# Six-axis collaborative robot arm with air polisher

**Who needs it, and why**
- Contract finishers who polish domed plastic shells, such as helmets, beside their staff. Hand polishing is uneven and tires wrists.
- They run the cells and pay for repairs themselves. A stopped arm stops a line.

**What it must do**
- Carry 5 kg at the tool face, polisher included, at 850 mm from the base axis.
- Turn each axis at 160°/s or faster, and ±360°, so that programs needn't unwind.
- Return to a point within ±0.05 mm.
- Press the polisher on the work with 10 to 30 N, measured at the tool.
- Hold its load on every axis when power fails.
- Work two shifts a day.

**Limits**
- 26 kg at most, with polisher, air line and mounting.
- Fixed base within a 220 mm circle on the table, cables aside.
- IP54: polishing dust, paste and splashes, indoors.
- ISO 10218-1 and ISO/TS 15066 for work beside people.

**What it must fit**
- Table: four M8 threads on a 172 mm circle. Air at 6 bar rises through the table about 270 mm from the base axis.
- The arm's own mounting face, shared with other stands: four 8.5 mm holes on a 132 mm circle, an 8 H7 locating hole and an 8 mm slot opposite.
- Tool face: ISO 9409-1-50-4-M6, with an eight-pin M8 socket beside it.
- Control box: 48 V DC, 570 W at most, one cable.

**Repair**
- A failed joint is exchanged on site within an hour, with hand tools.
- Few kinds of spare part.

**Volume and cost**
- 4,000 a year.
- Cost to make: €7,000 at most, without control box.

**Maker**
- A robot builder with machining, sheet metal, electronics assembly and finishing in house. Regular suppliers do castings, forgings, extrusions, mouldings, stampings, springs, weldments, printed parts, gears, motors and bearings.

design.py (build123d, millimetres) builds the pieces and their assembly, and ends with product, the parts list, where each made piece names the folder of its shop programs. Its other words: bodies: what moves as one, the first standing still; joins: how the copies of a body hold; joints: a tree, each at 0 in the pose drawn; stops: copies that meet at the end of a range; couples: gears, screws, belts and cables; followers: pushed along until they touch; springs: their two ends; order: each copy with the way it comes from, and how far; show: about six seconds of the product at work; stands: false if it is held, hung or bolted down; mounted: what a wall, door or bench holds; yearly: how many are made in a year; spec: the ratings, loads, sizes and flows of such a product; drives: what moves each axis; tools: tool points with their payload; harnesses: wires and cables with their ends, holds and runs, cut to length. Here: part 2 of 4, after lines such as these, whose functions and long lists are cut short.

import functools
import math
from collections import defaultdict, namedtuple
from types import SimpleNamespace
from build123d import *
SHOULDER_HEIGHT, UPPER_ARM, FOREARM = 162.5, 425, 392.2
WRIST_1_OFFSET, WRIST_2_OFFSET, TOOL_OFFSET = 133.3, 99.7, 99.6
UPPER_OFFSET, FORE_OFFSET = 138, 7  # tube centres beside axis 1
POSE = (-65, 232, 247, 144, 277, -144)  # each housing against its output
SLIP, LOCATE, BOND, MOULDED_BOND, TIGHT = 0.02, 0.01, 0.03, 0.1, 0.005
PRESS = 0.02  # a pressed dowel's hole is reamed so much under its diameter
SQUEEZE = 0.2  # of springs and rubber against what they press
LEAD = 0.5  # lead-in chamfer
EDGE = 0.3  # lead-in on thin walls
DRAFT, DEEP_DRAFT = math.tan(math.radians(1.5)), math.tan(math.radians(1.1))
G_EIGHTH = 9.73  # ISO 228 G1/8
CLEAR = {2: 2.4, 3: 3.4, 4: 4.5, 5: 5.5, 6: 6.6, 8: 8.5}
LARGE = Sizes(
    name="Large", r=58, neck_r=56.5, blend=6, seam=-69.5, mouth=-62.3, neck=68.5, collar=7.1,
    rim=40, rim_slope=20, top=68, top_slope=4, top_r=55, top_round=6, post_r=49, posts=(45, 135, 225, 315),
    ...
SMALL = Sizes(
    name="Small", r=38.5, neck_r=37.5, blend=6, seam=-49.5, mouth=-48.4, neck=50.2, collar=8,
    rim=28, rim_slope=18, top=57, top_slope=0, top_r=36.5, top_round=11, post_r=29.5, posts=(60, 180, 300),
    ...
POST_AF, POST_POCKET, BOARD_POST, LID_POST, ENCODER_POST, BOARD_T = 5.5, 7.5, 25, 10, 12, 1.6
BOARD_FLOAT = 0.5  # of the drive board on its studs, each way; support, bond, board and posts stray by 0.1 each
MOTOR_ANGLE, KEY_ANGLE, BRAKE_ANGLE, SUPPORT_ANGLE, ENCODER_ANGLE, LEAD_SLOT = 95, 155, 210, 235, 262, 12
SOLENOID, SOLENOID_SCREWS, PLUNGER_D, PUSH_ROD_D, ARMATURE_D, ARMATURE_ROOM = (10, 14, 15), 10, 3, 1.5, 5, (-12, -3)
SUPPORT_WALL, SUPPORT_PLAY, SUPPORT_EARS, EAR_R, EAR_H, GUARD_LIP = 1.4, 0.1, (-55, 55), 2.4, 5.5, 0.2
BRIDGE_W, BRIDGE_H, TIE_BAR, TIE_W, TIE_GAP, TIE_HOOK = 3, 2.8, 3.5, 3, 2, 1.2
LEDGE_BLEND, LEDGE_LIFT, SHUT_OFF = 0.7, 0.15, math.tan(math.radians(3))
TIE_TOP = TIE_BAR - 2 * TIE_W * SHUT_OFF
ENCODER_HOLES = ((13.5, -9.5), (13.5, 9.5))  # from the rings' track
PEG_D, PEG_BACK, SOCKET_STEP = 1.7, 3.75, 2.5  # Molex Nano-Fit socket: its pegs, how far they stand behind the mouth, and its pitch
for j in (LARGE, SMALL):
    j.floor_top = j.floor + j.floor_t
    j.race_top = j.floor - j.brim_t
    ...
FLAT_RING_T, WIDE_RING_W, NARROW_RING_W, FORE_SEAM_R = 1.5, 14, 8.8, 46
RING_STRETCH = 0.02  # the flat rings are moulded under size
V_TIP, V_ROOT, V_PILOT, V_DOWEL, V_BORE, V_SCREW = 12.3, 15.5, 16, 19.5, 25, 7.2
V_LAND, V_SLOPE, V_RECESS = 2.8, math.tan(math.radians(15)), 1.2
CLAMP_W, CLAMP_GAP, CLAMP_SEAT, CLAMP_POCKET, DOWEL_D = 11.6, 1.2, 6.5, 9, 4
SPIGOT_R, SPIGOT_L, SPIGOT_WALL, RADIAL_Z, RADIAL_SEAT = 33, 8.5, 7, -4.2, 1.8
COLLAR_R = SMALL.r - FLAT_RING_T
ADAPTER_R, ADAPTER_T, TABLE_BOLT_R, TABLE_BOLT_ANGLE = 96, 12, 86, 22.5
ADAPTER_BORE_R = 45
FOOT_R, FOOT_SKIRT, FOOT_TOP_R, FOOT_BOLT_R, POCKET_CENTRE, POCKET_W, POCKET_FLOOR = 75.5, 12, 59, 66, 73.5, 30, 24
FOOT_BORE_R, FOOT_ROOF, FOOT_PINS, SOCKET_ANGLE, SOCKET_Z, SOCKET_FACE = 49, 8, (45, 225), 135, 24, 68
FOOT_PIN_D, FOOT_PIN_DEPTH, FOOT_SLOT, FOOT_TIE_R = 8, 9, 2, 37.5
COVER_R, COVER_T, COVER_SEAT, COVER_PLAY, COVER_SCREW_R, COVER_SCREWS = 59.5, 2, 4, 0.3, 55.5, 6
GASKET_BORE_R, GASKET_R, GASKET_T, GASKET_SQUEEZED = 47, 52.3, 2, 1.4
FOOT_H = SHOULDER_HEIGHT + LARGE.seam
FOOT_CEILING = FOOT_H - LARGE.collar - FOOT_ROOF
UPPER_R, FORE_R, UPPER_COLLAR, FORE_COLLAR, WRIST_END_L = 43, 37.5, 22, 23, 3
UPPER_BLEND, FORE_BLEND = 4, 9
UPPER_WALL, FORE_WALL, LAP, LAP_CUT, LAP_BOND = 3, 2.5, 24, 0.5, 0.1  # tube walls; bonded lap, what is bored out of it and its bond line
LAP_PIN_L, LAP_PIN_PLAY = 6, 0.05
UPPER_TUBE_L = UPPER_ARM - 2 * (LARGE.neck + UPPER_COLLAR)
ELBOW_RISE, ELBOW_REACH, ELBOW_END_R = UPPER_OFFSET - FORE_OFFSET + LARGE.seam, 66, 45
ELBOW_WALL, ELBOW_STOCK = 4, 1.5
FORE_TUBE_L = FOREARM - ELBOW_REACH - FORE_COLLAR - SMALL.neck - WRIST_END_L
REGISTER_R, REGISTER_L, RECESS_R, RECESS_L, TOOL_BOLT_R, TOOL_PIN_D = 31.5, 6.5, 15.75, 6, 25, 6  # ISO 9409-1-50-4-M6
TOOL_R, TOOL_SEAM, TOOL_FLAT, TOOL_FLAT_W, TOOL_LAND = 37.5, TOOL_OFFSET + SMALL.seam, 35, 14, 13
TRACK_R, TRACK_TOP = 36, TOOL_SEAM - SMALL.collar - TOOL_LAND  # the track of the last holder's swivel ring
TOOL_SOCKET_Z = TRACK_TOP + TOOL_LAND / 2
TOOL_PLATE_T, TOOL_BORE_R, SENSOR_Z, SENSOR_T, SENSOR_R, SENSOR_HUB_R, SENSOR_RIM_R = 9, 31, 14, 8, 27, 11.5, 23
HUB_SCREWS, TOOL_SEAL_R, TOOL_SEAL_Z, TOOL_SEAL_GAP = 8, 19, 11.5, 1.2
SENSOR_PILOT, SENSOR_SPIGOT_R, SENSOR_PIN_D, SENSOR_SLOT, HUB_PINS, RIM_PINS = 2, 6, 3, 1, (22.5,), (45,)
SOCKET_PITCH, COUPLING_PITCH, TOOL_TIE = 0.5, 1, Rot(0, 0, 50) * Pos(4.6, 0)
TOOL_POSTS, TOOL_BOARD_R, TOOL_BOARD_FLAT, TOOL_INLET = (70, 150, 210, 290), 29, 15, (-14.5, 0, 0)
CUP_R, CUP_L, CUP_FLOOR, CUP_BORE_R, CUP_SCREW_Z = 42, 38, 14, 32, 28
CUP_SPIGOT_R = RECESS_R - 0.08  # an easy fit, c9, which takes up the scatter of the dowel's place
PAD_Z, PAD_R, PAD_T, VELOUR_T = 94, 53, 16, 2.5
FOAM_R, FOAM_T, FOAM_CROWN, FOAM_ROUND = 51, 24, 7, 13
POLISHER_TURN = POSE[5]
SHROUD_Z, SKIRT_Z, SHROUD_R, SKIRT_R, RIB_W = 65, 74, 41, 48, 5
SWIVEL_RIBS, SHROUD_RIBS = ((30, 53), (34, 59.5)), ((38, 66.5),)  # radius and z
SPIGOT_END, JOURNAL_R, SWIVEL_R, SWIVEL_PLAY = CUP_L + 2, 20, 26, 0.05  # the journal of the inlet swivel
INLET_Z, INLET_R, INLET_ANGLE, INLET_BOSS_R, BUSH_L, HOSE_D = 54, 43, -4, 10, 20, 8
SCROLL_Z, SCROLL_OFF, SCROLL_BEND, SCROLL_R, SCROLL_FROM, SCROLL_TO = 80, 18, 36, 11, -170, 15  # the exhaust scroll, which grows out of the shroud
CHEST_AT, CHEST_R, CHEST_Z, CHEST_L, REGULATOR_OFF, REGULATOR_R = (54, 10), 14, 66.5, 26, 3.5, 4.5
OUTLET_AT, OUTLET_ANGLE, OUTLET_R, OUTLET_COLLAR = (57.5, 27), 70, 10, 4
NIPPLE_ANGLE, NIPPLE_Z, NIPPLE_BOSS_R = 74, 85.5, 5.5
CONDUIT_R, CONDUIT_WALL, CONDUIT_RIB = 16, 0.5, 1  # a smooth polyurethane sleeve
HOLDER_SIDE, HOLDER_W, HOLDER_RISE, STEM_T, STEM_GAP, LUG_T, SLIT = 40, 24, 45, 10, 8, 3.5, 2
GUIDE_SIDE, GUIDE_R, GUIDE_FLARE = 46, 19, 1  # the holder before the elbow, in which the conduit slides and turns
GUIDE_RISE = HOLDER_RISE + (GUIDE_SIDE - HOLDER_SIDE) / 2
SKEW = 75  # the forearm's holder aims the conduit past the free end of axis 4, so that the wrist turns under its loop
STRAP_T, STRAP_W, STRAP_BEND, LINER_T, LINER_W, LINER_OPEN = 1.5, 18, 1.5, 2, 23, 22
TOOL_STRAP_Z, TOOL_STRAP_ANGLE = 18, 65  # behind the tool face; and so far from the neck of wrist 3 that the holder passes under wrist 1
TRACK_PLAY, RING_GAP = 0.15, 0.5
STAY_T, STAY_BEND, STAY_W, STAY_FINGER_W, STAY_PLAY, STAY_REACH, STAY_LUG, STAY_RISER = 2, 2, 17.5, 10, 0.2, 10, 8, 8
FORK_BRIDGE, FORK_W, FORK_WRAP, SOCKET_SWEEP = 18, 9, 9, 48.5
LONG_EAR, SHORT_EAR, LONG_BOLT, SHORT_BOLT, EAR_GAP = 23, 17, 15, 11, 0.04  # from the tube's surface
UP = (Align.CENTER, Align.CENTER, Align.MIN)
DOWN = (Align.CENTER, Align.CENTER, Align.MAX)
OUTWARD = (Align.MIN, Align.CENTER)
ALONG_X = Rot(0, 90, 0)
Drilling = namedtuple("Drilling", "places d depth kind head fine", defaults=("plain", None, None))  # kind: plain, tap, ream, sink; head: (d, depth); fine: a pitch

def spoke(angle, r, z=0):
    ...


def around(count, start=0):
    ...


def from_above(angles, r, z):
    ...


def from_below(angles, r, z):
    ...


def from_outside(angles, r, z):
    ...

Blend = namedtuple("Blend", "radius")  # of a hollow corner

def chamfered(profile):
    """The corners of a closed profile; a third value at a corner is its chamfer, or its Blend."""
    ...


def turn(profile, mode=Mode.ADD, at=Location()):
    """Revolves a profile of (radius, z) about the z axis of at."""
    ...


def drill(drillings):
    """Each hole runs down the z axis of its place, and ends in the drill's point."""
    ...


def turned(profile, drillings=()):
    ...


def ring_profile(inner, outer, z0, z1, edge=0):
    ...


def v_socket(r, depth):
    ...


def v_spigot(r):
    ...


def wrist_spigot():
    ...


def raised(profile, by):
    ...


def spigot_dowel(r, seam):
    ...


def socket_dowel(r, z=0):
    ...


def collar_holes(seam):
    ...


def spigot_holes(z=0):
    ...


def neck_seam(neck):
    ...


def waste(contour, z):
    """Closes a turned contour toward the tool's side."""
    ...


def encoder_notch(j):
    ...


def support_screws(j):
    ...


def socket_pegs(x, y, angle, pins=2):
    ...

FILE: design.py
def drive_board(j):
    """It floats on its studs until the bearing of its cable support has centred it on the wire tube; the lid's standoffs then clamp it from above."""
    with BuildPart() as part:
        with BuildSketch():
            Circle(j.board_r)
            Circle(j.support_r + SUPPORT_PLAY, mode=Mode.SUBTRACT)
            with Locations((j.board_flat, 0)):
                RectangleRounded(j.r, j.window[0], 2, align=OUTWARD, mode=Mode.SUBTRACT)
            with Locations(spoke(MOTOR_ANGLE, j.board_notch), spoke(ENCODER_ANGLE, encoder_notch(j))):
                RectangleRounded(j.r, LEAD_SLOT, 2, align=OUTWARD, mode=Mode.SUBTRACT)
        extrude(amount=BOARD_T)
        with Locations(*from_above(j.posts, j.post_r, 0)):
            Hole(1.5 + BOARD_FLOAT)
        with Locations(spoke(BRAKE_ANGLE, j.pin_r)):
            Hole(2.4)
            with GridLocations(0, SOLENOID_SCREWS, 1, 2):
                Hole(1.1)
        with Locations(*[Rot(0, 0, SUPPORT_ANGLE) * place for place in support_screws(j)]):
            Hole(1.3)
        with Locations(*[peg for mouth in j.pegged.values() for peg in socket_pegs(*mouth)]):
            Hole(PEG_D / 2)
    return part.part


def make_large_drive_board():
    return drive_board(LARGE)


def make_small_drive_board():
    return drive_board(SMALL)


def make_encoder_board():
    """Its tongue reaches between the two rings, with a sensor on each face."""
    with BuildPart() as part:
        with BuildSketch() as outline:
            half = [(-3.2, 8), (9, 8), (9, 13.5), (19, 13.5)]
            Polygon(*[(x, -y) for x, y in half], *half[::-1], align=None)
            fillet(outline.vertices(), 2)
            with Locations(*ENCODER_HOLES):
                Circle(1.6, mode=Mode.SUBTRACT)
        extrude(amount=BOARD_T)
    return part.part


def make_tool_board():
    with BuildPart() as part:
        with BuildSketch():
            Circle(TOOL_BOARD_R)
            with Locations((TOOL_BOARD_FLAT, 0)):
                Rectangle(TOOL_R, 2 * TOOL_R, align=OUTWARD, mode=Mode.SUBTRACT)
            with Locations(*from_above(TOOL_POSTS, SENSOR_RIM_R, 0), TOOL_TIE):
                Circle(1.6, mode=Mode.SUBTRACT)
            with Locations(*socket_pegs(*TOOL_INLET, pins=4)):
                Circle(PEG_D / 2, mode=Mode.SUBTRACT)
        extrude(amount=BOARD_T)
    return part.part


def support_roof(j):
    """The top of the cable support's ring, above the drive board."""
    return j.tube_top - j.board_z - BOARD_T + 0.6 + SUPPORT_WALL


def bridge_top(j):
    return support_roof(j) - SUPPORT_WALL + BRIDGE_H


def cable_support(j):
    """Its bearing steadies the wire tube, and its lip keeps the wires off the tube's turning mouth.
    They are tied to the hooked post on its bridge, in which a pull of 20 N makes 25 MPa at most."""
    seat, low, roof = j.steady.r + MOULDED_BOND, j.steady_z - j.board_z - BOARD_T, support_roof(j)
    ledge, opening, flange = low + j.steady.w + LEDGE_LIFT, j.steady.r - 0.7, j.support_r + 0.7
    under, deck, span = roof - SUPPORT_WALL, bridge_top(j), j.steady.r + 0.5
    with BuildPart() as part:
        with BuildSketch():
            Circle(flange)
            with Locations(*[place * Pos(-1, 0) for place in support_screws(j)]):
                SlotCenterToCenter(2, 2 * EAR_R)
        extrude(amount=roof, taper=1)
        with Locations(*support_screws(j)):
            Cone(EAR_R - 0.1, EAR_R - 0.2, EAR_H, align=UP)
            Cone(0.92, 0.86, EAR_H, align=UP, mode=Mode.SUBTRACT)
        turn([(0, low), (j.support_r + low * DRAFT, low), (j.support_r, 0), (0, 0)])
        turn([(0, low), (seat, low), (seat, ledge, Blend(LEDGE_BLEND)), (opening, ledge), (opening - (roof - ledge) * DRAFT, roof), (0, roof)], Mode.SUBTRACT)
        with BuildSketch(Plane.XY.offset(under)) as lip:
            Circle(j.steady.r)
            Circle(j.tube_bore / 2 - GUARD_LIP, mode=Mode.SUBTRACT)
            split(bisect_by=Plane.YZ.offset(TIE_GAP + BRIDGE_W / 2), keep=Keep.BOTTOM)
        extrude(lip.sketch, SUPPORT_WALL, dir=(0, 0, 1))
        with BuildSketch(Plane.YZ.offset(TIE_GAP)) as bridge:
            half = [(span, under), (span, roof), (span - 2, deck), (TIE_BAR / 2, deck), (TIE_TOP / 2, deck + TIE_W)]
            Polygon(*half, *[(-y, z) for y, z in half[::-1]], align=None)
            fillet([v for v in bridge.vertices() if abs(v.Y - deck) < 0.01], 0.6)
        extrude(bridge.sketch, BRIDGE_W, dir=(1, 0, 0))
        with Locations((TIE_GAP, 0, deck + TIE_W)):
            Box(BRIDGE_W + TIE_HOOK, TIE_TOP, SUPPORT_WALL, align=(*OUTWARD, Align.MIN))
    return part.part


def make_large_cable_support():
    return cable_support(LARGE)


def make_small_cable_support():
    return cable_support(SMALL)


def post_holes(length):
    return [Drilling([Pos(0, 0, length)], 3, 7, "tap")]


def make_post(length, stud):
    """A hexagon standoff, M3 inside and outside."""
    with BuildPart() as part:
        with BuildSketch():
            RegularPolygon(POST_AF / 2, 6, major_radius=False, rotation=30)
        extrude(amount=length)
        Cylinder(1.5, stud, align=DOWN)
        drill(post_holes(length))
    return part.part


# ================================================================ Seams
def clamp_profile(r):
    bore, groove = r - V_ROOT + 0.3, r - V_TIP + 0.4
    wide, narrow = (V_LAND + (r - V_TIP - x) * V_SLOPE for x in (bore, groove))
    half = [(groove, narrow), (bore, wide), (bore, CLAMP_W / 2), (r - FLAT_RING_T, CLAMP_W / 2)]
    return [(p[0], -p[1], *p[2:]) for p in half] + half[::-1]


def clamp_holes(r):
    return [Drilling([Pos(r - V_SCREW, CLAMP_GAP / 2) * Rot(90, 0, 0)], CLEAR[5], CLAMP_SEAT),
            Drilling([Pos(V_SCREW - r, CLAMP_GAP / 2) * Rot(90, 0, 0)], 5, 10.5, "tap")]


def clamp_half(r):
    """One end takes a screw's head, the other its thread"""
    with BuildPart() as part:
        turn(clamp_profile(r))
        split(bisect_by=Plane.XZ.offset(-CLAMP_GAP / 2), keep=Keep.BOTTOM)
        with BuildSketch(Plane.XZ.offset(-CLAMP_SEAT)):
            with Locations((r - V_SCREW + 5, 0)):
                SlotCenterToCenter(10, CLAMP_POCKET)
        extrude(amount=-r, mode=Mode.SUBTRACT)
        drill(clamp_holes(r))
    return part.part


def make_large_clamp_half():
    return clamp_half(LARGE.r)


def make_forearm_clamp_half():
    return clamp_half(FORE_SEAM_R)


def flat_ring_profile(r, width):
    bore = (r - FLAT_RING_T) * (1 - RING_STRETCH)
    return [(bore, -width / 2), (r, -width / 2, LEAD), (r, width / 2, LEAD), (bore, width / 2)]


def make_large_flat_ring():
    return turned(flat_ring_profile(LARGE.r, WIDE_RING_W))


def make_forearm_flat_ring():
    return turned(flat_ring_profile(FORE_SEAM_R, WIDE_RING_W))


def make_small_flat_ring():
    return turned(flat_ring_profile(SMALL.r, NARROW_RING_W))


# ================================================================ Foot
def adapter_plate_profile():
    return ring_profile(ADAPTER_BORE_R, ADAPTER_R, 0, ADAPTER_T, 1)


def adapter_plate_holes():
    return [Drilling(from_above(around(4), FOOT_BOLT_R, ADAPTER_T), 8, ADAPTER_T + 2.5, "tap"),
            Drilling(from_above(FOOT_PINS, FOOT_BOLT_R, ADAPTER_T), 8 - PRESS, ADAPTER_T + 0.5, "ream"),
            Drilling(from_above(around(4, TABLE_BOLT_ANGLE), TABLE_BOLT_R, ADAPTER_T), CLEAR[8], ADAPTER_T, head=(14, 8))]


def make_adapter_plate():
    return turned(adapter_plate_profile(), adapter_plate_holes())


def foot_profile():
    shoulder, bore, recess, gland = FOOT_H - LARGE.collar, LARGE.r - V_BORE, COVER_R + COVER_PLAY, GASKET_R + COVER_PLAY
    return [(recess, 0, EDGE), (FOOT_R, 0, LEAD), (FOOT_R, FOOT_SKIRT), (FOOT_TOP_R, shoulder - 3), (FOOT_TOP_R, shoulder, 1),
            *raised(v_spigot(LARGE.r)[::-1], FOOT_H), (bore, FOOT_H + V_RECESS - 0.2, LEAD), (bore, FOOT_CEILING, LEAD), (FOOT_BORE_R, FOOT_CEILING, 3),
            (FOOT_BORE_R, COVER_SEAT + GASKET_SQUEEZED), (gland, COVER_SEAT + GASKET_SQUEEZED), (gland, COVER_SEAT, EDGE), (recess, COVER_SEAT)]


def cover_screws(z):
    return from_below(around(COVER_SCREWS), COVER_SCREW_R, z)


def foot_holes():
    """The threads take the cover, the post that the base lead is tied to, and the socket."""
    return [Drilling(from_below(around(4), FOOT_BOLT_R, 0), CLEAR[8], POCKET_FLOOR + 1),
            Drilling(from_below(FOOT_PINS[:1], FOOT_BOLT_R, 0), FOOT_PIN_D, FOOT_PIN_DEPTH, "ream"), spigot_dowel(LARGE.r, Pos(0, 0, FOOT_H)),
            Drilling(cover_screws(COVER_SEAT), 3, 7, "tap"),
            Drilling(from_above([SOCKET_ANGLE], FOOT_TIE_R, FOOT_H + V_RECESS - 0.2), 3, 17.2, "tap", (4, 5)),
            Drilling(from_outside([SOCKET_ANGLE], FOOT_R + 0.5, SOCKET_Z), 20, 24, "tap", (30, FOOT_R + 0.5 - SOCKET_FACE))]


def make_foot():
    with BuildPart() as part:
        turn(foot_profile())
        with BuildSketch(Plane.XY.offset(POCKET_FLOOR)):
            with PolarLocations(POCKET_CENTRE + 10, 4):
                SlotCenterToCenter(20, POCKET_W)
        extrude(amount=FOOT_H, mode=Mode.SUBTRACT)
        with BuildSketch():
            with Locations(spoke(FOOT_PINS[1], FOOT_BOLT_R)):
                SlotCenterToCenter(FOOT_SLOT, FOOT_PIN_D + 2 * LOCATE)
        extrude(amount=FOOT_PIN_DEPTH, mode=Mode.SUBTRACT)
        drill(foot_holes())
    return part.part


def make_foot_cover():
    """Shuts the arm from below; it and its screws lie behind the mounting face"""
    with BuildPart() as part:
        Cylinder(COVER_R, COVER_T, align=UP)
        with Locations(*cover_screws(0)):
            Hole(CLEAR[3] / 2)
    return part.part


def make_foot_gasket():
    """Closed-cell EPDM, stuck to the cover inside its ring of screws"""
    return turned(ring_profile(GASKET_BORE_R, GASKET_R, 0, GASKET_T))


def make_base_socket():
    """The twist-lock socket of the cable to the control box"""
    with BuildPart() as part:
        turn([(0, -10), (10, -10, LEAD), (10, 0), (11.5, 0), (11.5, 18, LEAD), (9.5, 18), (9.5, 8), (0, 8)])
        with BuildSketch():
            RegularPolygon(12.5, 6, major_radius=False)
        extrude(amount=8)
        with Locations(*from_above(around(5), 5, 8)):
            Cylinder(1, 7, align=UP)
    return part.part


# ================================================================ Tubes and elbow
def lap(r, wall, z):
    """The spigot that is bonded into a tube"""
    spigot = r - wall + LAP_CUT - LAP_BOND
    return [(spigot, z), (spigot, z + LAP, 1), (r - wall - 3.5, z + LAP, LEAD)]


def lap_pin_hole(r, wall, z, angle=0):
    """A dowel is pressed in through the tube while the glue is wet: it clocks the link's two seams to each other, and backs up the bond"""
    return Drilling(from_outside([angle], r - wall + LAP_CUT, z + LAP / 2), DOWEL_D - PRESS, LAP_PIN_L, "ream")


def tube_pins(r, length):
    return [from_outside([0], r, z)[0] for z in (LAP / 2, length - LAP / 2)]


def tube_holes(r, wall, length):
    return [Drilling(tube_pins(r, length), DOWEL_D + LAP_PIN_PLAY, wall)]


def upper_collar_profile():
    r, bore = LARGE.r, LARGE.r - V_BORE
    return [(bore, V_RECESS, LEAD), *v_socket(r, LARGE.collar), (r - 1, LARGE.collar, LEAD), (r - 1, UPPER_COLLAR - 5, 1),
            (UPPER_R, UPPER_COLLAR - UPPER_BLEND, Blend(UPPER_BLEND)), (UPPER_R, UPPER_COLLAR),
            *lap(UPPER_R, UPPER_WALL, UPPER_COLLAR), (UPPER_R - UPPER_WALL - 3.5, 13), (bore, 9)]


def upper_collar_holes():
    return [socket_dowel(LARGE.r), lap_pin_hole(UPPER_R, UPPER_WALL, UPPER_COLLAR)]


def make_upper_collar():
    return turned(upper_collar_profile(), upper_collar_holes())


def forearm_collar_profile():
    r, bore = FORE_SEAM_R, FORE_SEAM_R - V_BORE
    return [(bore, V_RECESS, LEAD), *v_socket(r, LARGE.collar), (r - 0.5, LARGE.collar, LEAD), (r - 0.5, 12), (FORE_R, 17.5, Blend(FORE_BLEND)),
            (FORE_R, FORE_COLLAR), *lap(FORE_R, FORE_WALL, FORE_COLLAR), (FORE_R - FORE_WALL - 3.5, 17), (bore, 9)]


def forearm_collar_holes():
    return [socket_dowel(FORE_SEAM_R), lap_pin_hole(FORE_R, FORE_WALL, FORE_COLLAR)]


def make_forearm_collar():
    return turned(forearm_collar_profile(), forearm_collar_holes())


def wrist_end_profile():
    return [*wrist_spigot(), (COLLAR_R, 0), (COLLAR_R, 1), (FORE_R, 1), (FORE_R, WRIST_END_L), *lap(FORE_R, FORE_WALL, WRIST_END_L),
            (FORE_R - FORE_WALL - 3.5, 5), (SPIGOT_R - SPIGOT_WALL, 0)]


def wrist_end_holes():
    return [spigot_holes(), lap_pin_hole(FORE_R, FORE_WALL, WRIST_END_L, 180)]


def make_wrist_end():
    return turned(wrist_end_profile(), wrist_end_holes())


def tube_profile(r, wall, length):
    """Both laps are bored to size."""
    bore, seat, depth = r - wall, r - wall + LAP_CUT, LAP + 1
    return [(seat, 0, LEAD), (r, 0), (r, length), (seat, length, LEAD), (seat, length - depth), (bore, length - depth - 1), (bore, depth + 1), (seat, depth)]


def make_upper_tube():
    return turned(tube_profile(UPPER_R, UPPER_WALL, UPPER_TUBE_L), tube_holes(UPPER_R, UPPER_WALL, UPPER_TUBE_L))


def make_forearm_tube():
    return turned(tube_profile(FORE_R, FORE_WALL, FORE_TUBE_L), tube_holes(FORE_R, FORE_WALL, FORE_TUBE_L))


ELBOW_SEAMS = ((LARGE.r, Pos(0, 0, ELBOW_RISE)), (FORE_SEAM_R, neck_seam(ELBOW_REACH)))


def elbow_bend(inset):
    """Round sections that fan out from the crotch, from the elbow's seam to the forearm's."""
    pivot = Vector(ELBOW_REACH - LARGE.collar, 0, ELBOW_RISE - LARGE.collar)
    with BuildPart() as bend:
        for angle in range(0, 91, 15):
            c, s = math.cos(math.radians(angle)), math.sin(math.radians(angle))
            near = pivot - Vector((pivot.X - LARGE.neck_r) * c, 0, (pivot.Z - ELBOW_END_R) * s)
            far = pivot - Vector((pivot.X + LARGE.neck_r) * c, 0, (pivot.Z + ELBOW_END_R) * s)
            with BuildSketch(Plane((near + far) / 2, near - far, (near - far).cross(Vector(0, 1, 0)))):
                Circle((near - far).length / 2 - inset)
        loft()
    return bend.part


@functools.cache
def elbow_skin():
    bend = elbow_bend(0)
    with BuildPart() as skin:
        add(bend)
        for (r, seam), rim in zip(ELBOW_SEAMS, (LARGE.neck_r, ELBOW_END_R)):
            boss, shoulder, end = r - V_TIP + ELBOW_STOCK, -LARGE.collar, V_RECESS + ELBOW_STOCK
            turn([(0, shoulder), (rim - 0.05, shoulder), (rim - 0.5, shoulder + 1.1), (boss, shoulder + 2), (boss, end - 1), (0, end + 3)], at=seam)
    return skin.part


@functools.cache
def elbow_room():
    """The sand core, with its prints"""
    bend = elbow_bend(ELBOW_WALL)
    with BuildPart() as room:
        add(bend)
        for r, seam in ELBOW_SEAMS:
            split(bisect_by=Plane(seam).offset(-LARGE.collar - 5), keep=Keep.BOTTOM)
        for r, seam in ELBOW_SEAMS:
            with Locations(seam):
                Cylinder(r - V_BORE, 44)
    return room.part


def elbow_contour(r):
    return [(r, -LARGE.collar), *v_spigot(r)[::-1], (r - V_BORE - 2, V_RECESS - 0.2)]


def elbow_holes():
    return [spigot_dowel(r, seam) for r, seam in ELBOW_SEAMS]


def make_elbow():
    skin, room = elbow_skin(), elbow_room()
    with BuildPart() as part:
        add(skin)
        add(room, mode=Mode.SUBTRACT)
        for r, seam in ELBOW_SEAMS:
            turn(waste(elbow_contour(r), 8), Mode.SUBTRACT, seam)
        drill(elbow_holes())
    return part.part


# ================================================================ Tool flange
def tool_housing_profile():
    shoulder, ledge, seat, pilot = TOOL_SEAM - SMALL.collar, TOOL_PLATE_T + 0.6, SENSOR_R + LOCATE, SENSOR_Z + SENSOR_PILOT + LEAD
    return [(REGISTER_R + 0.4, REGISTER_L, EDGE), (TRACK_R, REGISTER_L, 1), (TRACK_R, TRACK_TOP), (TOOL_R, TRACK_TOP, EDGE),
            (TOOL_R, shoulder), (COLLAR_R, shoulder), (COLLAR_R, TOOL_SEAM),
            (SPIGOT_R, TOOL_SEAM, LEAD), (SPIGOT_R, TOOL_SEAM - SPIGOT_L - 0.5), (TOOL_BORE_R, TOOL_SEAM - SPIGOT_L - 2.5), (TOOL_BORE_R, pilot),
            (seat, pilot, EDGE), (seat, SENSOR_Z), (TOOL_SEAL_R, SENSOR_Z), (TOOL_SEAL_R, ledge, LEAD), (REGISTER_R + 0.4, ledge)]


def tool_housing_holes():
    return [Drilling(from_above(around(4), SENSOR_RIM_R, SENSOR_Z), 3, 5.5, "tap"), *collar_holes(Pos(0, 0, TOOL_SEAM)),
            Drilling(from_outside([0], TOOL_FLAT, TOOL_SOCKET_Z), 8, 7, "tap", fine=SOCKET_PITCH),
            Drilling(from_above(RIM_PINS, SENSOR_RIM_R, SENSOR_Z), SENSOR_PIN_D - PRESS, 5.5, "ream")]


def make_tool_housing():
    with BuildPart() as part:
        turn(tool_housing_profile())
        with Locations((TOOL_FLAT, 0, TOOL_SOCKET_Z)):
            Box(5, TOOL_R, TOOL_FLAT_W, align=(*OUTWARD, Align.CENTER), mode=Mode.SUBTRACT)
        drill(tool_housing_holes())
    return part.part


def tool_plate_profile():
    """The plate hangs on the force sensor alone: only the seal on its boss touches the housing."""
    boss, root, spigot, top = TOOL_SEAL_R - 0.3, TOOL_SEAL_R - TOOL_SEAL_GAP, SENSOR_SPIGOT_R - LOCATE, SENSOR_Z + SENSOR_PILOT
    return [(0, RECESS_L), (RECESS_R, RECESS_L), (RECESS_R, 0, LEAD), (REGISTER_R - 0.01, 0, LEAD), (REGISTER_R - 0.01, TOOL_PLATE_T, LEAD),
            (boss, TOOL_PLATE_T), (boss, TOOL_SEAL_Z - 1), (root, TOOL_SEAL_Z - 1), (root, TOOL_SEAL_Z + 1), (boss, TOOL_SEAL_Z + 1),
            (boss, SENSOR_Z, LEAD), (spigot, SENSOR_Z), (spigot, top, EDGE), (0, top)]


def tool_plate_holes():
    """ISO 9409-1-50-4-M6, and the threads and the dowel for the force sensor."""
    return [Drilling(from_below(around(4, 45), TOOL_BOLT_R, 0), 6, TOOL_PLATE_T + 2, "tap"),
            Drilling(from_below([0], TOOL_BOLT_R, 0), TOOL_PIN_D, TOOL_PLATE_T + 0.5, "ream"),
            Drilling(from_above(around(HUB_SCREWS), SENSOR_HUB_R, SENSOR_Z), 3, 4.8, "tap"),
            Drilling(from_above(HUB_PINS, SENSOR_HUB_R, SENSOR_Z), SENSOR_PIN_D - PRESS, 5, "ream")]


def make_tool_plate():
    return turned(tool_plate_profile(), tool_plate_holes())


def force_sensor_holes():
    return [Drilling(from_above(TOOL_POSTS, SENSOR_RIM_R, SENSOR_T), 3, SENSOR_T, "tap"),
            Drilling(from_above(around(4), SENSOR_RIM_R, SENSOR_T) + from_above(around(HUB_SCREWS), SENSOR_HUB_R, SENSOR_T), CLEAR[3], SENSOR_T),
            Drilling(from_below(RIM_PINS, SENSOR_RIM_R, 0), SENSOR_PIN_D + 2 * LOCATE, 5, "ream")]


def make_force_sensor():
    """Hub and rim, joined by the gauged diaphragm; each is centred by a pilot and clocked by a dowel, the hub's in a radial slot"""
    hub, rim, recess = SENSOR_RIM_R - 8, SENSOR_RIM_R - 4, SENSOR_PILOT + LEAD
    with BuildPart() as part:
        turn([(0, recess), (SENSOR_SPIGOT_R, recess), (SENSOR_SPIGOT_R, 0, LEAD), (hub, 0), (hub, 5), (rim, 5), (rim, 0),
              (SENSOR_R, 0, LEAD), (SENSOR_R, SENSOR_T, LEAD), (0, SENSOR_T)])
        with BuildSketch():
            with Locations(*from_above(HUB_PINS, SENSOR_HUB_R, 0)):
                SlotCenterToCenter(SENSOR_SLOT, SENSOR_PIN_D + 2 * LOCATE)
        extrude(amount=5, mode=Mode.SUBTRACT)
        drill(force_sensor_holes())
    return part.part


def make_tool_socket():
    """IEC 61076-2-104 M8, eight pins: M8x1 for the coupling, M8x0.5 in the housing."""
    with BuildPart() as part:
        turn([(0, -5), (4, -5, LEAD), (4, 10, LEAD), (3, 10), (3, 4), (0, 4)])
        with BuildSketch():
            RegularPolygon(5, 6, major_radius=False)
        extrude(amount=3)
        with Locations(Pos(0, 0, 4), *from_above(around(7), 2, 4)):
            Cylinder(0.3, 4, align=UP)
    return part.part


def make_socket_cap():
    return turned([(4, 4.5), (5, 4.5, EDGE), (5, 12, 1), (0, 12), (0, 10), (4, 10)])


# ================================================================ Polisher
def polisher_cup_profile():
    return [(10, -4, LEAD), (CUP_SPIGOT_R, -4, LEAD), (CUP_SPIGOT_R, 0), (CUP_R, 0, 1.5), (CUP_R, CUP_L, 2),
            (CUP_BORE_R, CUP_L, 1), (CUP_BORE_R, CUP_FLOOR), (10, CUP_FLOOR, LEAD)]


def cup_screws(r):
    return from_outside(around(3, POLISHER_TURN + 30), r, CUP_SCREW_Z)


def polisher_cup_holes():
    return [Drilling(from_above(around(4, 45), TOOL_BOLT_R, CUP_FLOOR), CLEAR[6], CUP_FLOOR, head=(11, 6.5)),
            Drilling(from_above([0], TOOL_BOLT_R, CUP_FLOOR), TOOL_PIN_D - PRESS, CUP_FLOOR + 1, "ream"),
            Drilling(cup_screws(CUP_R), CLEAR[5], CUP_R - CUP_BORE_R + 0.5, "sink", (12, 0))]


def make_polisher_cup():
    return turned(polisher_cup_profile(), polisher_cup_holes())


HEAD = Rot(0, 0, POLISHER_TURN)
SWIVEL = HEAD * Rot(0, 0, TOOL_STRAP_ANGLE)
INLET = spoke(INLET_ANGLE, INLET_R, INLET_Z) * ALONG_X
FITTING = SWIVEL * INLET * Pos(0, 0, BUSH_L)
OUTLET = HEAD * Pos(*OUTLET_AT, SCROLL_Z) * Rot(0, 0, OUTLET_ANGLE) * ALONG_X
SILENCER = OUTLET * Pos(0, 0, OUTLET_COLLAR)
CHEST = HEAD * Pos(*CHEST_AT, CHEST_Z)
REGULATOR = CHEST * Pos(REGULATOR_OFF, 0) * Rot(180, 0, 0)
NIPPLE = HEAD * from_outside([NIPPLE_ANGLE], SKIRT_R + LEAD, NIPPLE_Z)[0]


def ribbed(ribs):
    """Rounded steps, each with a groove behind it."""
    return [corner for r, z in ribs for corner in ((r - 5, z), (r, z, Blend(3)), (r, z + RIB_W, Blend(0.8)), (r - 1, z + RIB_W))]


def polisher_holes():
    return [Drilling(cup_screws(CUP_BORE_R), 5, 8, "tap"), Drilling([SILENCER], G_EIGHTH, 8, "tap"), Drilling([REGULATOR, NIPPLE], 6, 8, "tap")]


def make_polisher():
    """Spigot, air motor and shroud. The head is the exhaust scroll, with the chest of the speed regulator and the collar that takes the silencer."""
    with BuildPart() as part:
        turn([(0, CUP_FLOOR), (CUP_BORE_R - 0.05, CUP_FLOOR, 1), (CUP_BORE_R - 0.05, SPIGOT_END, 1), (JOURNAL_R, SPIGOT_END), (JOURNAL_R, SHROUD_Z),
              (ribbed(SHROUD_RIBS)[0][0], SHROUD_Z), *ribbed(SHROUD_RIBS), (SHROUD_R, SKIRT_Z, Blend(3)), (SKIRT_R, PAD_Z - 1, 1),
              (6, PAD_Z - 1), (6, PAD_Z - 20), (9, PAD_Z - 20), (9, PAD_Z - 30), (0, PAD_Z - 30)])
        scroll = HEAD * Pos(SCROLL_OFF, 0, SCROLL_Z)
        with BuildSketch(Plane(scroll * spoke(SCROLL_FROM, SCROLL_BEND) * Rot(90, 0, 180))):
            Circle(SCROLL_R)
        revolve(axis=Axis(scroll.position, (0, 0, 1)), revolution_arc=SCROLL_TO - SCROLL_FROM)
        turn([(0, 0), (CHEST_R - 4, 0, LEAD), (CHEST_R - 4, 1), (CHEST_R, 1, Blend(3)), (CHEST_R, CHEST_L, Blend(3)), (0, CHEST_L)], at=CHEST)
        turn([(0, -CHEST_R), (OUTLET_R, -CHEST_R), (OUTLET_R, -1), (OUTLET_R + 2.5, -1, 1), (OUTLET_R + 2.5, OUTLET_COLLAR, 1), (0, OUTLET_COLLAR)], at=OUTLET)
        turn([(0, 0), (NIPPLE_BOSS_R, 0, LEAD), (NIPPLE_BOSS_R, -10), (0, -10)], at=NIPPLE)
        drill(polisher_holes())
    return part.part


def make_speed_regulator():
    """The polisher's slotted needle screw, which throttles its exhaust."""
    with BuildPart() as part:
        turn([(0, -7), (3, -7, 1.5), (3, 0), (REGULATOR_R, 0), (REGULATOR_R, 1.5, LEAD), (0, 1.5)])
        with Locations((0, 0, LEAD)):
            Box(3 * REGULATOR_R, 1.2, 2, align=UP, mode=Mode.SUBTRACT)
    return part.part


def make_grease_nipple():
    with BuildPart() as part:
        turn([(0, -6), (3, -6, LEAD), (3, 0), (0, 0)])
        with BuildSketch():
            RegularPolygon(3.5, 6, major_radius=False)
        extrude(amount=3)
        turn([(0, 1), (1, 1), (3, 3), (0, 3)], Mode.SUBTRACT)
    return part.part


def inlet_holes():
    return [Drilling([INLET], G_EIGHTH, 8, "tap")]

def make_inlet_swivel():
    """Feeds the motor at any angle of wrist 3, and has a forked lug for the stay. Its air groove and two seals aren't drawn"""
    bore, low, high = JOURNAL_R + SWIVEL_PLAY, SPIGOT_END + SWIVEL_PLAY, SHROUD_Z - SWIVEL_PLAY
    near, far = STAY_EDGE - 1, STAY_EDGE + STAY_FINGER_W
    with BuildPart() as part:
        with Locations(INLET):
            Cylinder(INLET_BOSS_R, INLET_R - bore - 1, align=DOWN)
        with BuildSketch(Plane.XZ.offset(EAR_FACE + STAY_T / 2)):
            Polygon((bore + 1, low + LEAD), (near, low + LEAD), (near, low - STAY_REACH), (far, low - STAY_REACH), (far, low + 4),
                    (CUP_R, low + 4), (bore + 1, INLET_Z), align=None)
        extrude(amount=STAY_LUG / 2, both=True)
        with Locations((0, -EAR_FACE - STAY_T / 2, low)):
            Box(far + 1, STAY_T + 2 * STAY_PLAY, STAY_REACH, align=(*OUTWARD, Align.MAX), mode=Mode.SUBTRACT)
        turn([(bore, low), (SWIVEL_R, low, LEAD), (SWIVEL_R, SWIVEL_RIBS[0][1]), *ribbed(SWIVEL_RIBS)[1:], (ribbed(SWIVEL_RIBS)[-1][0], high), (bore, high)])
        drill(inlet_holes())
    return part.part


def make_inlet_bush():
    with BuildPart() as part:
        turn([(3, -6), (G_EIGHTH / 2, -6, LEAD), (G_EIGHTH / 2, 0), (8.3, 0), (8.3, BUSH_L, LEAD), (G_EIGHTH / 2, BUSH_L), (G_EIGHTH / 2, BUSH_L - 8), (3, BUSH_L - 8)])
        with BuildSketch():
            RegularPolygon(8.5, 6, major_radius=False)
            Circle(3, mode=Mode.SUBTRACT)
        extrude(amount=9)
    return part.part


def make_backing_pad():
    """The polisher's spindle with its pad."""
    return turned([(0, PAD_Z - 29.95), (8.95, PAD_Z - 29.95), (8.95, PAD_Z - 20.05), (5.97, PAD_Z - 20.05), (5.97, PAD_Z),
                   (PAD_R - 2, PAD_Z, Blend(2)), (PAD_R, PAD_Z + PAD_T, LEAD), (0, PAD_Z + PAD_T)])


def make_velour_disc():
    return turned([(0, 0), (PAD_R - LEAD, 0), (PAD_R - LEAD, VELOUR_T), (0, VELOUR_T)])


def make_foam_pad():
    """A crowned face with a full round edge."""
    with BuildPart() as part:
        with BuildSketch(Plane.XZ) as half:
            with BuildLine():
                back = Polyline((0, FOAM_T), (0, 0), (FOAM_R, 0), (FOAM_R, FOAM_T - FOAM_CROWN))
                TangentArc(back @ 0, back @ 1, tangent=(1, 0))
            make_face()
            fillet(half.vertices().sort_by_distance(back @ 1)[0], FOAM_ROUND)
        revolve(axis=Axis.Z)
    return part.part


def make_air_fitting():
    with BuildPart() as part:
        turn([(3, -6), (G_EIGHTH / 2, -6, LEAD), (G_EIGHTH / 2, 0), (6.8, 0), (6.8, 18), (5.5, 18), (5.5, 20), (8, 20), (8, 23, 1),
              (HOSE_D / 2, 23), (HOSE_D / 2, 8), (3, 8)])
        with BuildSketch():
            RegularPolygon(7, 6, major_radius=False)
            Circle(3, mode=Mode.SUBTRACT)
        extrude(amount=6)
    return part.part


def make_silencer():
    return turned([(0, -6), (G_EIGHTH / 2, -6, LEAD), (G_EIGHTH / 2, 0), (9.5, 0, LEAD), (9.5, 18), (11, 20), (11, 40, Blend(2)), (8, 40), (8, 34), (0, 34)])


# ================================================================ Conduit holders
def ear_angle(r, gap):
    """Where an ear's bend leaves the round of a strap on a tube of radius r."""
    return math.degrees(math.asin((gap / 2 + STRAP_T + STRAP_BEND) / (r + LINER_T + STRAP_T + STRAP_BEND)))


def strap_half(r):
    """Two of these close round a tube, with the holder's stem between their long ears."""
    inner = r + LINER_T
    with BuildPart() as part:
        with BuildSketch() as side:
            for grow, mode in ((STRAP_T, Mode.ADD), (0, Mode.SUBTRACT)):
                with BuildSketch(mode=mode) as face:
                    Circle(inner + grow)
                    Rectangle(r + LONG_EAR, STEM_T + 2 * grow, align=OUTWARD)
                    Rectangle(r + SHORT_EAR, EAR_GAP + 2 * grow, align=(Align.MAX, Align.CENTER))
                    roots = [v for v in face.vertices() if abs(math.hypot(v.X, v.Y) - inner - grow) < 0.01]
                    fillet(roots, STRAP_BEND + STRAP_T - grow)
            split(bisect_by=Plane.XZ, keep=Keep.BOTTOM)
        extrude(side.sketch, STRAP_W / 2, both=True)
        drill([Drilling([Pos(x, STEM_T) * Rot(-90, 0, 0) for x in (r + LONG_BOLT, -r - SHORT_BOLT)], CLEAR[5], STEM_T)])
    return part.part


def make_upper_strap():
    return strap_half(UPPER_R)


def make_forearm_strap():
    return strap_half(FORE_R)


def liner(r):
    """A rubber strip with a lip on each side of the strap; its ends stop short of the long ears."""
    bed, lip, edge = r + LINER_T + SQUEEZE, r + LINER_T + 1, STRAP_W / 2
    half = [(bed, edge), (lip, edge), (lip, LINER_W / 2, LEAD), (r - SQUEEZE, LINER_W / 2)]
    with BuildPart() as part:
        with BuildSketch(Plane.XZ.rotated((0, 0, LINER_OPEN / 2))):
            Polygon(*chamfered(half + [(p[0], -p[1], *p[2:]) for p in half[::-1]]), align=None)
        revolve(axis=Axis.Z, revolution_arc=360 - LINER_OPEN)
    return part.part


def make_upper_liner():
    return liner(UPPER_R)


def make_forearm_liner():
    return liner(FORE_R)


def swivel_ring_profile():
    """Bears the last strap in place of a liner, and runs on the tool flange between its shoulder and the polisher's cup."""
    bore, bed, lip, top = TRACK_R + TRACK_PLAY, TOOL_R + LINER_T, TOOL_R + LINER_T + 1, TRACK_TOP - TRACK_PLAY
    near, far = TOOL_STRAP_Z - STRAP_W / 2, TOOL_STRAP_Z + STRAP_W / 2
    return [(bore, RING_GAP), (lip, RING_GAP), (lip, near), (bed, near), (bed, far), (lip, far), (lip, top, EDGE), (bore, top, LEAD)]


def make_swivel_ring():
    return turned(swivel_ring_profile())


# The stay, in the frame of the last strap: its web lies on the long ear, its riser runs along the neck of wrist 3, and its fork stands square to that
EAR_FACE, STAY_FOLD = STEM_T / 2 + STRAP_T, TOOL_R + HOLDER_RISE - HOLDER_SIDE / 2
STAY_EDGE, FORK_Z = STAY_FOLD - STAY_W, TOOL_STRAP_Z - TOOL_OFFSET
FOLD_FROM, FOLD_TO = FORK_Z - FORK_WRAP, FORK_Z + SMALL.r + FORK_BRIDGE
WEB_END, BEND_CENTRE = Pos(STAY_FOLD, -EAR_FACE), Pos(0, -STAY_T - STAY_BEND)
RISER = WEB_END * BEND_CENTRE * Rot(0, 0, -TOOL_STRAP_ANGLE) * BEND_CENTRE.inverse()
RISER_END = RISER * Pos(STAY_RISER, 0)
FORK = RISER_END * BEND_CENTRE * Rot(0, 0, -90) * BEND_CENTRE.inverse()
FORK_X, FORK_R = FORK.inverse().position.X, SMALL.r - SQUEEZE


def stay_web():
    """From the fold round the finger and back, as (radius, z, corner radius). Its outer edge bears on the holder; its inner edge passes over the tool socket."""
    tip, finger, outer, half = TOOL_STRAP_Z + SPIGOT_END - 1, STAY_EDGE + STAY_FINGER_W, STAY_FOLD - STAY_PLAY, HOLDER_W / 2
    relief = [(STAY_FOLD - STAY_T, FOLD_TO, 1), (STAY_FOLD - STAY_T, FOLD_TO + 4, 1), (outer, -half - 1, 1)]
    return [*relief, (outer, half, 3), (finger, 3 * half, 3), (finger, tip, 3), (STAY_EDGE, tip, 3), (STAY_EDGE, -half / 2, 2),
            (SOCKET_SWEEP, 1 - half, 2), (SOCKET_SWEEP, FOLD_TO - FORK_BRIDGE, 3), (finger, FORK_Z + FORK_WRAP, 3), (finger, FOLD_FROM, 2)]


def stay_fork():
    """The fork's outline before the neck's round is cut from it, as (distance from the fold, z, corner radius)."""
    far = FORK_X + SMALL.r + FORK_W
    return [(far, FOLD_FROM, 3), (far, FORK_Z + SMALL.r / 2, 20), (FORK_X + SMALL.r / 2, FOLD_TO, 20)]


def rounded_outline(corners):
    with BuildSketch(mode=Mode.PRIVATE) as outline:
        Polygon(*[corner[:2] for corner in corners], align=None)
        for x, y, r in (corner for corner in corners if corner[2:]):
            fillet(outline.vertices().sort_by_distance((x, y, 0))[0], r)
    return outline.sketch


def make_stay():
    """Its fork clips round the rubber ring on the neck of wrist 3, and its finger floats in the lug of the inlet swivel"""
    with BuildPart() as part:
        with BuildSketch(Plane.XZ.offset(EAR_FACE)):
            add(rounded_outline([(STAY_FOLD, FOLD_TO), *stay_web(), (STAY_FOLD, FOLD_FROM)]))
            with Locations((TOOL_R + LONG_BOLT, 0)):
                Circle(CLEAR[5] / 2, mode=Mode.SUBTRACT)
        extrude(amount=STAY_T)
        for start, angle in ((WEB_END, TOOL_STRAP_ANGLE), (RISER_END, 90)):
            with BuildSketch(Plane(start * Pos(0, 0, FOLD_FROM) * Plane.YZ.location)):
                Rectangle(STAY_T, FOLD_TO - FOLD_FROM, align=(Align.MAX, Align.MIN))
            revolve(axis=Axis((start * BEND_CENTRE).position, (0, 0, -1)), revolution_arc=angle)
        with Locations(RISER * Pos(0, 0, FOLD_FROM)):
            Box(STAY_RISER, STAY_T, FOLD_TO - FOLD_FROM, align=(Align.MIN, Align.MAX, Align.MIN))
        with BuildSketch(Plane(FORK * Plane.XZ.location)):
            add(rounded_outline([(0, FOLD_FROM), *stay_fork(), (0, FOLD_TO)]))
            with Locations((FORK_X, FORK_Z)):
                Circle(FORK_R, mode=Mode.SUBTRACT)
        extrude(amount=STAY_T)
    return part.part


LUG_SCREW = Pos(HOLDER_SIDE / 2 + 5.5, SLIT / 2 + LUG_T) * Rot(-90, 0, 0)


def holder_holes(skew=0):
    return [Drilling([Rot(-skew, 0, 0) * Pos(LONG_BOLT - HOLDER_RISE, STEM_T / 2) * Rot(-90, 0, 0)], CLEAR[5], STEM_T),
            Drilling([LUG_SCREW], CLEAR[4], SLIT + 2 * LUG_T)]


@functools.cache
def holder_moulding(straight_stem=True):
    """A slit collar on a cored stem, drafted both ways from its middle."""
    half = HOLDER_SIDE / 2
    with BuildPart() as part:
        with BuildSketch() as outline:
            RectangleRounded(HOLDER_SIDE, HOLDER_SIDE, 6)
            if straight_stem:
                Rectangle(HOLDER_RISE - STEM_GAP, STEM_T, align=(Align.MAX, Align.CENTER))
            Rectangle(half + 11, SLIT + 2 * LUG_T, align=OUTWARD)
            fillet(outline.vertices().filter_by_position(Axis.Y, -STEM_T, STEM_T), 1)
        extrude(amount=HOLDER_W / 2, taper=1)
        with BuildSketch(Plane.XY.offset(HOLDER_W / 2)) as hollows:
            Rectangle(HOLDER_SIDE - 4.8, HOLDER_SIDE - 4.8)
            Circle(CONDUIT_R + 2.4, mode=Mode.SUBTRACT)
            fillet(hollows.vertices(), 1)
            Circle(CONDUIT_R + 0.2)
            if straight_stem:
                with Locations((LONG_BOLT - HOLDER_RISE, 0), (-half - 2, 0)):
                    Circle(STEM_T / 4)  # the bolt clamps through the ribs on both sides of the first core
        extrude(amount=-HOLDER_W / 2, taper=1, mode=Mode.SUBTRACT)
        crest, foot = CONDUIT_R - CONDUIT_RIB, CONDUIT_R + CONDUIT_RIB
        turn([(crest, 0), (foot, 0), (foot, 0.9), (crest, 0.5)])  # the rib that bites on the conduit
        with BuildSketch(Plane.XY.offset(HOLDER_W / 2)):
            Rectangle(HOLDER_SIDE, SLIT + 0.4, align=OUTWARD)
        extrude(amount=-HOLDER_W / 2, taper=1, mode=Mode.SUBTRACT)
        mirror(about=Plane.XY)
    return part.part


def cross_drilled(moulding, holes):
    with BuildPart() as part:
        add(moulding)
        drill(holes)
    return part.part


def make_conduit_holder():
    return cross_drilled(holder_moulding(), holder_holes())


@functools.cache
def skew_moulding():
    """The same collar on a stem that is turned about its own length."""
    collar = holder_moulding(straight_stem=False)
    with BuildPart() as part:
        with BuildSketch():
            with Locations((STEM_GAP - HOLDER_RISE, 0)):
                RectangleRounded(HOLDER_RISE - STEM_GAP - HOLDER_SIDE / 2 + 2, STRAP_W, 1, align=OUTWARD)
        extrude(amount=HOLDER_W / 2, both=True, taper=1)
        with Locations(Rot(-SKEW, 0, 0)):
            Box(2 * HOLDER_RISE, STEM_T, HOLDER_SIDE, mode=Mode.INTERSECT)
        add(collar)
        with Locations(*[Pos(LONG_BOLT - HOLDER_RISE, 0) * Rot(side, 0, 0) for side in (0, 180)]):
            with Locations((0, 0), (8, 0), *[(x, y) for x in (-3.5, 3.5, 8.5) for y in (-5.5, 5.5)]):
                Cone(1.6, 1.8, HOLDER_W / 2, align=UP, mode=Mode.SUBTRACT)
    return part.part


def make_skew_holder():
    return cross_drilled(skew_moulding(), holder_holes(SKEW))


def guide_holes():
    return [Drilling([Pos(LONG_BOLT - GUIDE_RISE, STEM_T / 2) * Rot(-90, 0, 0)], CLEAR[5], STEM_T)]


@functools.cache
def guide_moulding():
    """A closed eye on the holders' stem; its bore flares to both mouths."""
    half, mouth = HOLDER_W / 2, GUIDE_R + GUIDE_FLARE
    with BuildPart() as part:
        with BuildSketch() as outline:
            RectangleRounded(GUIDE_SIDE, GUIDE_SIDE, 6)
            Rectangle(GUIDE_RISE - STEM_GAP, STEM_T, align=(Align.MAX, Align.CENTER))
            fillet(outline.vertices().filter_by_position(Axis.Y, -STEM_T, STEM_T), 1)
        extrude(amount=half, taper=1)
        with BuildSketch(Plane.XY.offset(half)) as hollows:
            Rectangle(GUIDE_SIDE - 4.8, GUIDE_SIDE - 4.8)
            Circle(mouth + 1.2, mode=Mode.SUBTRACT)
            fillet(hollows.vertices(), 1)
            with Locations((LONG_BOLT - GUIDE_RISE, 0), (-GUIDE_SIDE / 2 - 2.5, 0)):
                Circle(STEM_T / 4)
        extrude(amount=-half, taper=1, mode=Mode.SUBTRACT)
        turn([(0, 0), (GUIDE_R, 0), (GUIDE_R + half / 2 * DRAFT, half / 2, Blend(HOLDER_W)), (mouth, half), (0, half)], Mode.SUBTRACT)
        mirror(about=Plane.XY)
    return part.part


def make_conduit_guide():
    return cross_drilled(guide_moulding(), guide_holes())


# ================================================================ Standard parts
HEADS = {"ISO4762": {2: (3.8, 2, 1.5), 3: (5.5, 3, 2.5), 4: (7, 4, 3), 5: (8.5, 5, 4), 6: (10, 6, 5), 8: (13, 8, 6)},
         "ISO7380": {3: (5.7, 1.65, 2)}, "ISO10642": {3: (6.72, 1.86, 2), 5: (11.2, 3.1, 3)}}  # across, high, key
NUTS = {3: (5.5, 2.4, 4), 4: (7, 3.2, 5), 5: (8, 4.7, 6.2)}  # across flats, height of the hexagon, height over the insert


def make_screw(standard, d, length):
    across, high, key = HEADS[standard][d]
    r, top = across / 2, 0 if standard == "ISO10642" else high
    head = {"ISO4762": [(d / 2, 0), (r, 0), (r, high, d / 10)],
            "ISO7380": [(d / 2, 0), (r, 0), (r, 0.15 * high), (0.8 * r, 0.6 * high), (0.45 * r, high)],
            "ISO10642": [(d / 2, -high), (r, 0)]}[standard]
    with BuildPart() as part:
        turn([(0, -length), (d / 2, -length, 0.12 * d), *head, (0, top)])
        with BuildSketch(Plane.XY.offset(top)):
            RegularPolygon(key / 2, 6, major_radius=False)
        extrude(amount=-0.55 * high, mode=Mode.SUBTRACT)
    return part.part


def make_set_screw(d, length):
    with BuildPart() as part:
        turn([(0, -length), (d / 2, -length, 0.12 * d), (d / 2, 0), (0, 0)])
        with BuildSketch():
            RegularPolygon(0.225 * d, 6, major_radius=False)
        extrude(amount=-d / 2, mode=Mode.SUBTRACT)
    return part.part


def make_tapping_screw(d, length):
    return turned([(0, -length), (0.1 * d, -length), (d / 2, 0.8 * d - length), (d / 2, 0), (0.95 * d, 0), (0.95 * d, 0.83 * d, 0.3 * d), (0, 0.83 * d)])


def make_lock_nut(d):
    across, hexagon, high = NUTS[d]
    with BuildPart() as part:
        with BuildSketch():
            RegularPolygon(across / 2, 6, major_radius=False)
            Circle(d / 2, mode=Mode.SUBTRACT)
        extrude(amount=hexagon)
        turn([(d / 2, hexagon), (0.47 * across, hexagon), (0.4 * across, high), (d / 2, high)])
    return part.part


def make_dowel(d, length):
    return turned([(0, 0), (d / 2, 0, d / 10), (d / 2, length, d / 10), (0, length)])


# ================================================================ The chain of axes; an OUT is a joint's frame as its output carries it
FOOT = Pos(0, 0, ADAPTER_T)
OUT1 = FOOT * Pos(0, 0, SHOULDER_HEIGHT)
J1 = OUT1 * Rot(0, 0, POSE[0])
OUT2 = J1 * neck_seam(UPPER_OFFSET)
J2 = OUT2 * Rot(0, 0, POSE[1])
J3 = J2 * Pos(UPPER_ARM, 0, 0) * Rot(0, 0, 180)
OUT3 = J3 * Rot(0, 0, POSE[2])
ELBOW = OUT3 * Pos(0, 0, FORE_OFFSET - UPPER_OFFSET)
J4 = ELBOW * Pos(FOREARM, 0, 0) * Rot(0, 180, 0)
OUT4 = J4 * Rot(0, 0, POSE[3])
J5 = OUT4 * Pos(0, 0, FORE_OFFSET - WRIST_1_OFFSET) * Rot(0, -90, 0)
OUT5 = J5 * Rot(0, 0, POSE[4])
J6 = OUT5 * Pos(0, 0, -WRIST_2_OFFSET) * Rot(0, -90, 0)
OUT6 = J6 * Rot(0, 0, POSE[5])
TOOL = OUT6 * Pos(0, 0, -TOOL_OFFSET)
POLISHER = TOOL * Rot(180, 0, 0)
BASE_SOCKET = FOOT * from_outside([SOCKET_ANGLE], SOCKET_FACE, SOCKET_Z)[0]
FOOT_TIE = FOOT * from_below([SOCKET_ANGLE], FOOT_TIE_R, FOOT_CEILING)[0]
TOOL_SOCKET = TOOL * from_outside([0], TOOL_FLAT, TOOL_SOCKET_Z)[0]
TOOL_BOARD = TOOL * Pos(0, 0, SENSOR_Z + SENSOR_T + LID_POST)
# The conduit's straps: z runs toward the tool, x toward the holder
TOOL_STRAP = POLISHER * SWIVEL * Pos(0, 0, -TOOL_STRAP_Z)
STRAPS = (("Conduit holder", "Upper", UPPER_R, "upper arm", J2 * neck_seam(104) * Rot(0, 0, -92)),
          ("Conduit guide", "Upper", UPPER_R, "upper arm", J2 * neck_seam(320) * Rot(0, 0, -92)),
          ("Skew holder", "Forearm", FORE_R, "forearm", ELBOW * neck_seam(124) * Rot(0, 0, -80)),
          ("Conduit holder", "Forearm", TOOL_R, "second wrist link", TOOL_STRAP))

PLACES, BODIES, JOINS = defaultdict(list), defaultdict(list), []
JOINTS, COUPLES, FOLLOWERS, DRIVES, STOPS, SPRINGS = [], [], [], [], [], []


def at(frame, x=0, y=0, z=0):
    return list((frame * Pos(x, y, z)).position)


def way(frame, x=0, y=0, z=1):
    return list((Vector(at(frame, x, y, z)) - frame.position).normalized())


def put(piece, body, *places):
    """Notes copies of a piece on a body, and gives their names."""
    names = [f"{piece}-{len(PLACES[piece]) + k + 1}" for k in range(len(places))]
    PLACES[piece] += places
    BODIES[body] += names
    return names


def join(copies, onto, how):
    JOINS.extend([copy, onto[0], how] for copy in copies)


def step(copies, toward, travel):
    return {"put": copies, "from": toward, "travel": travel}


def group(name, first, *steps):
    return {"group": name, "steps": [{"put": first}, *steps]}


def screwed(piece, body, frame, places, travel=40):
    """One step for screws that go in the same way."""
    return step(put(piece, body, *[frame * p for p in places]), way(frame * places[0]), travel)


def screwed_singly(piece, body, frame, places, travel=20):
    return [screwed(piece, body, frame, [p], travel) for p in places]
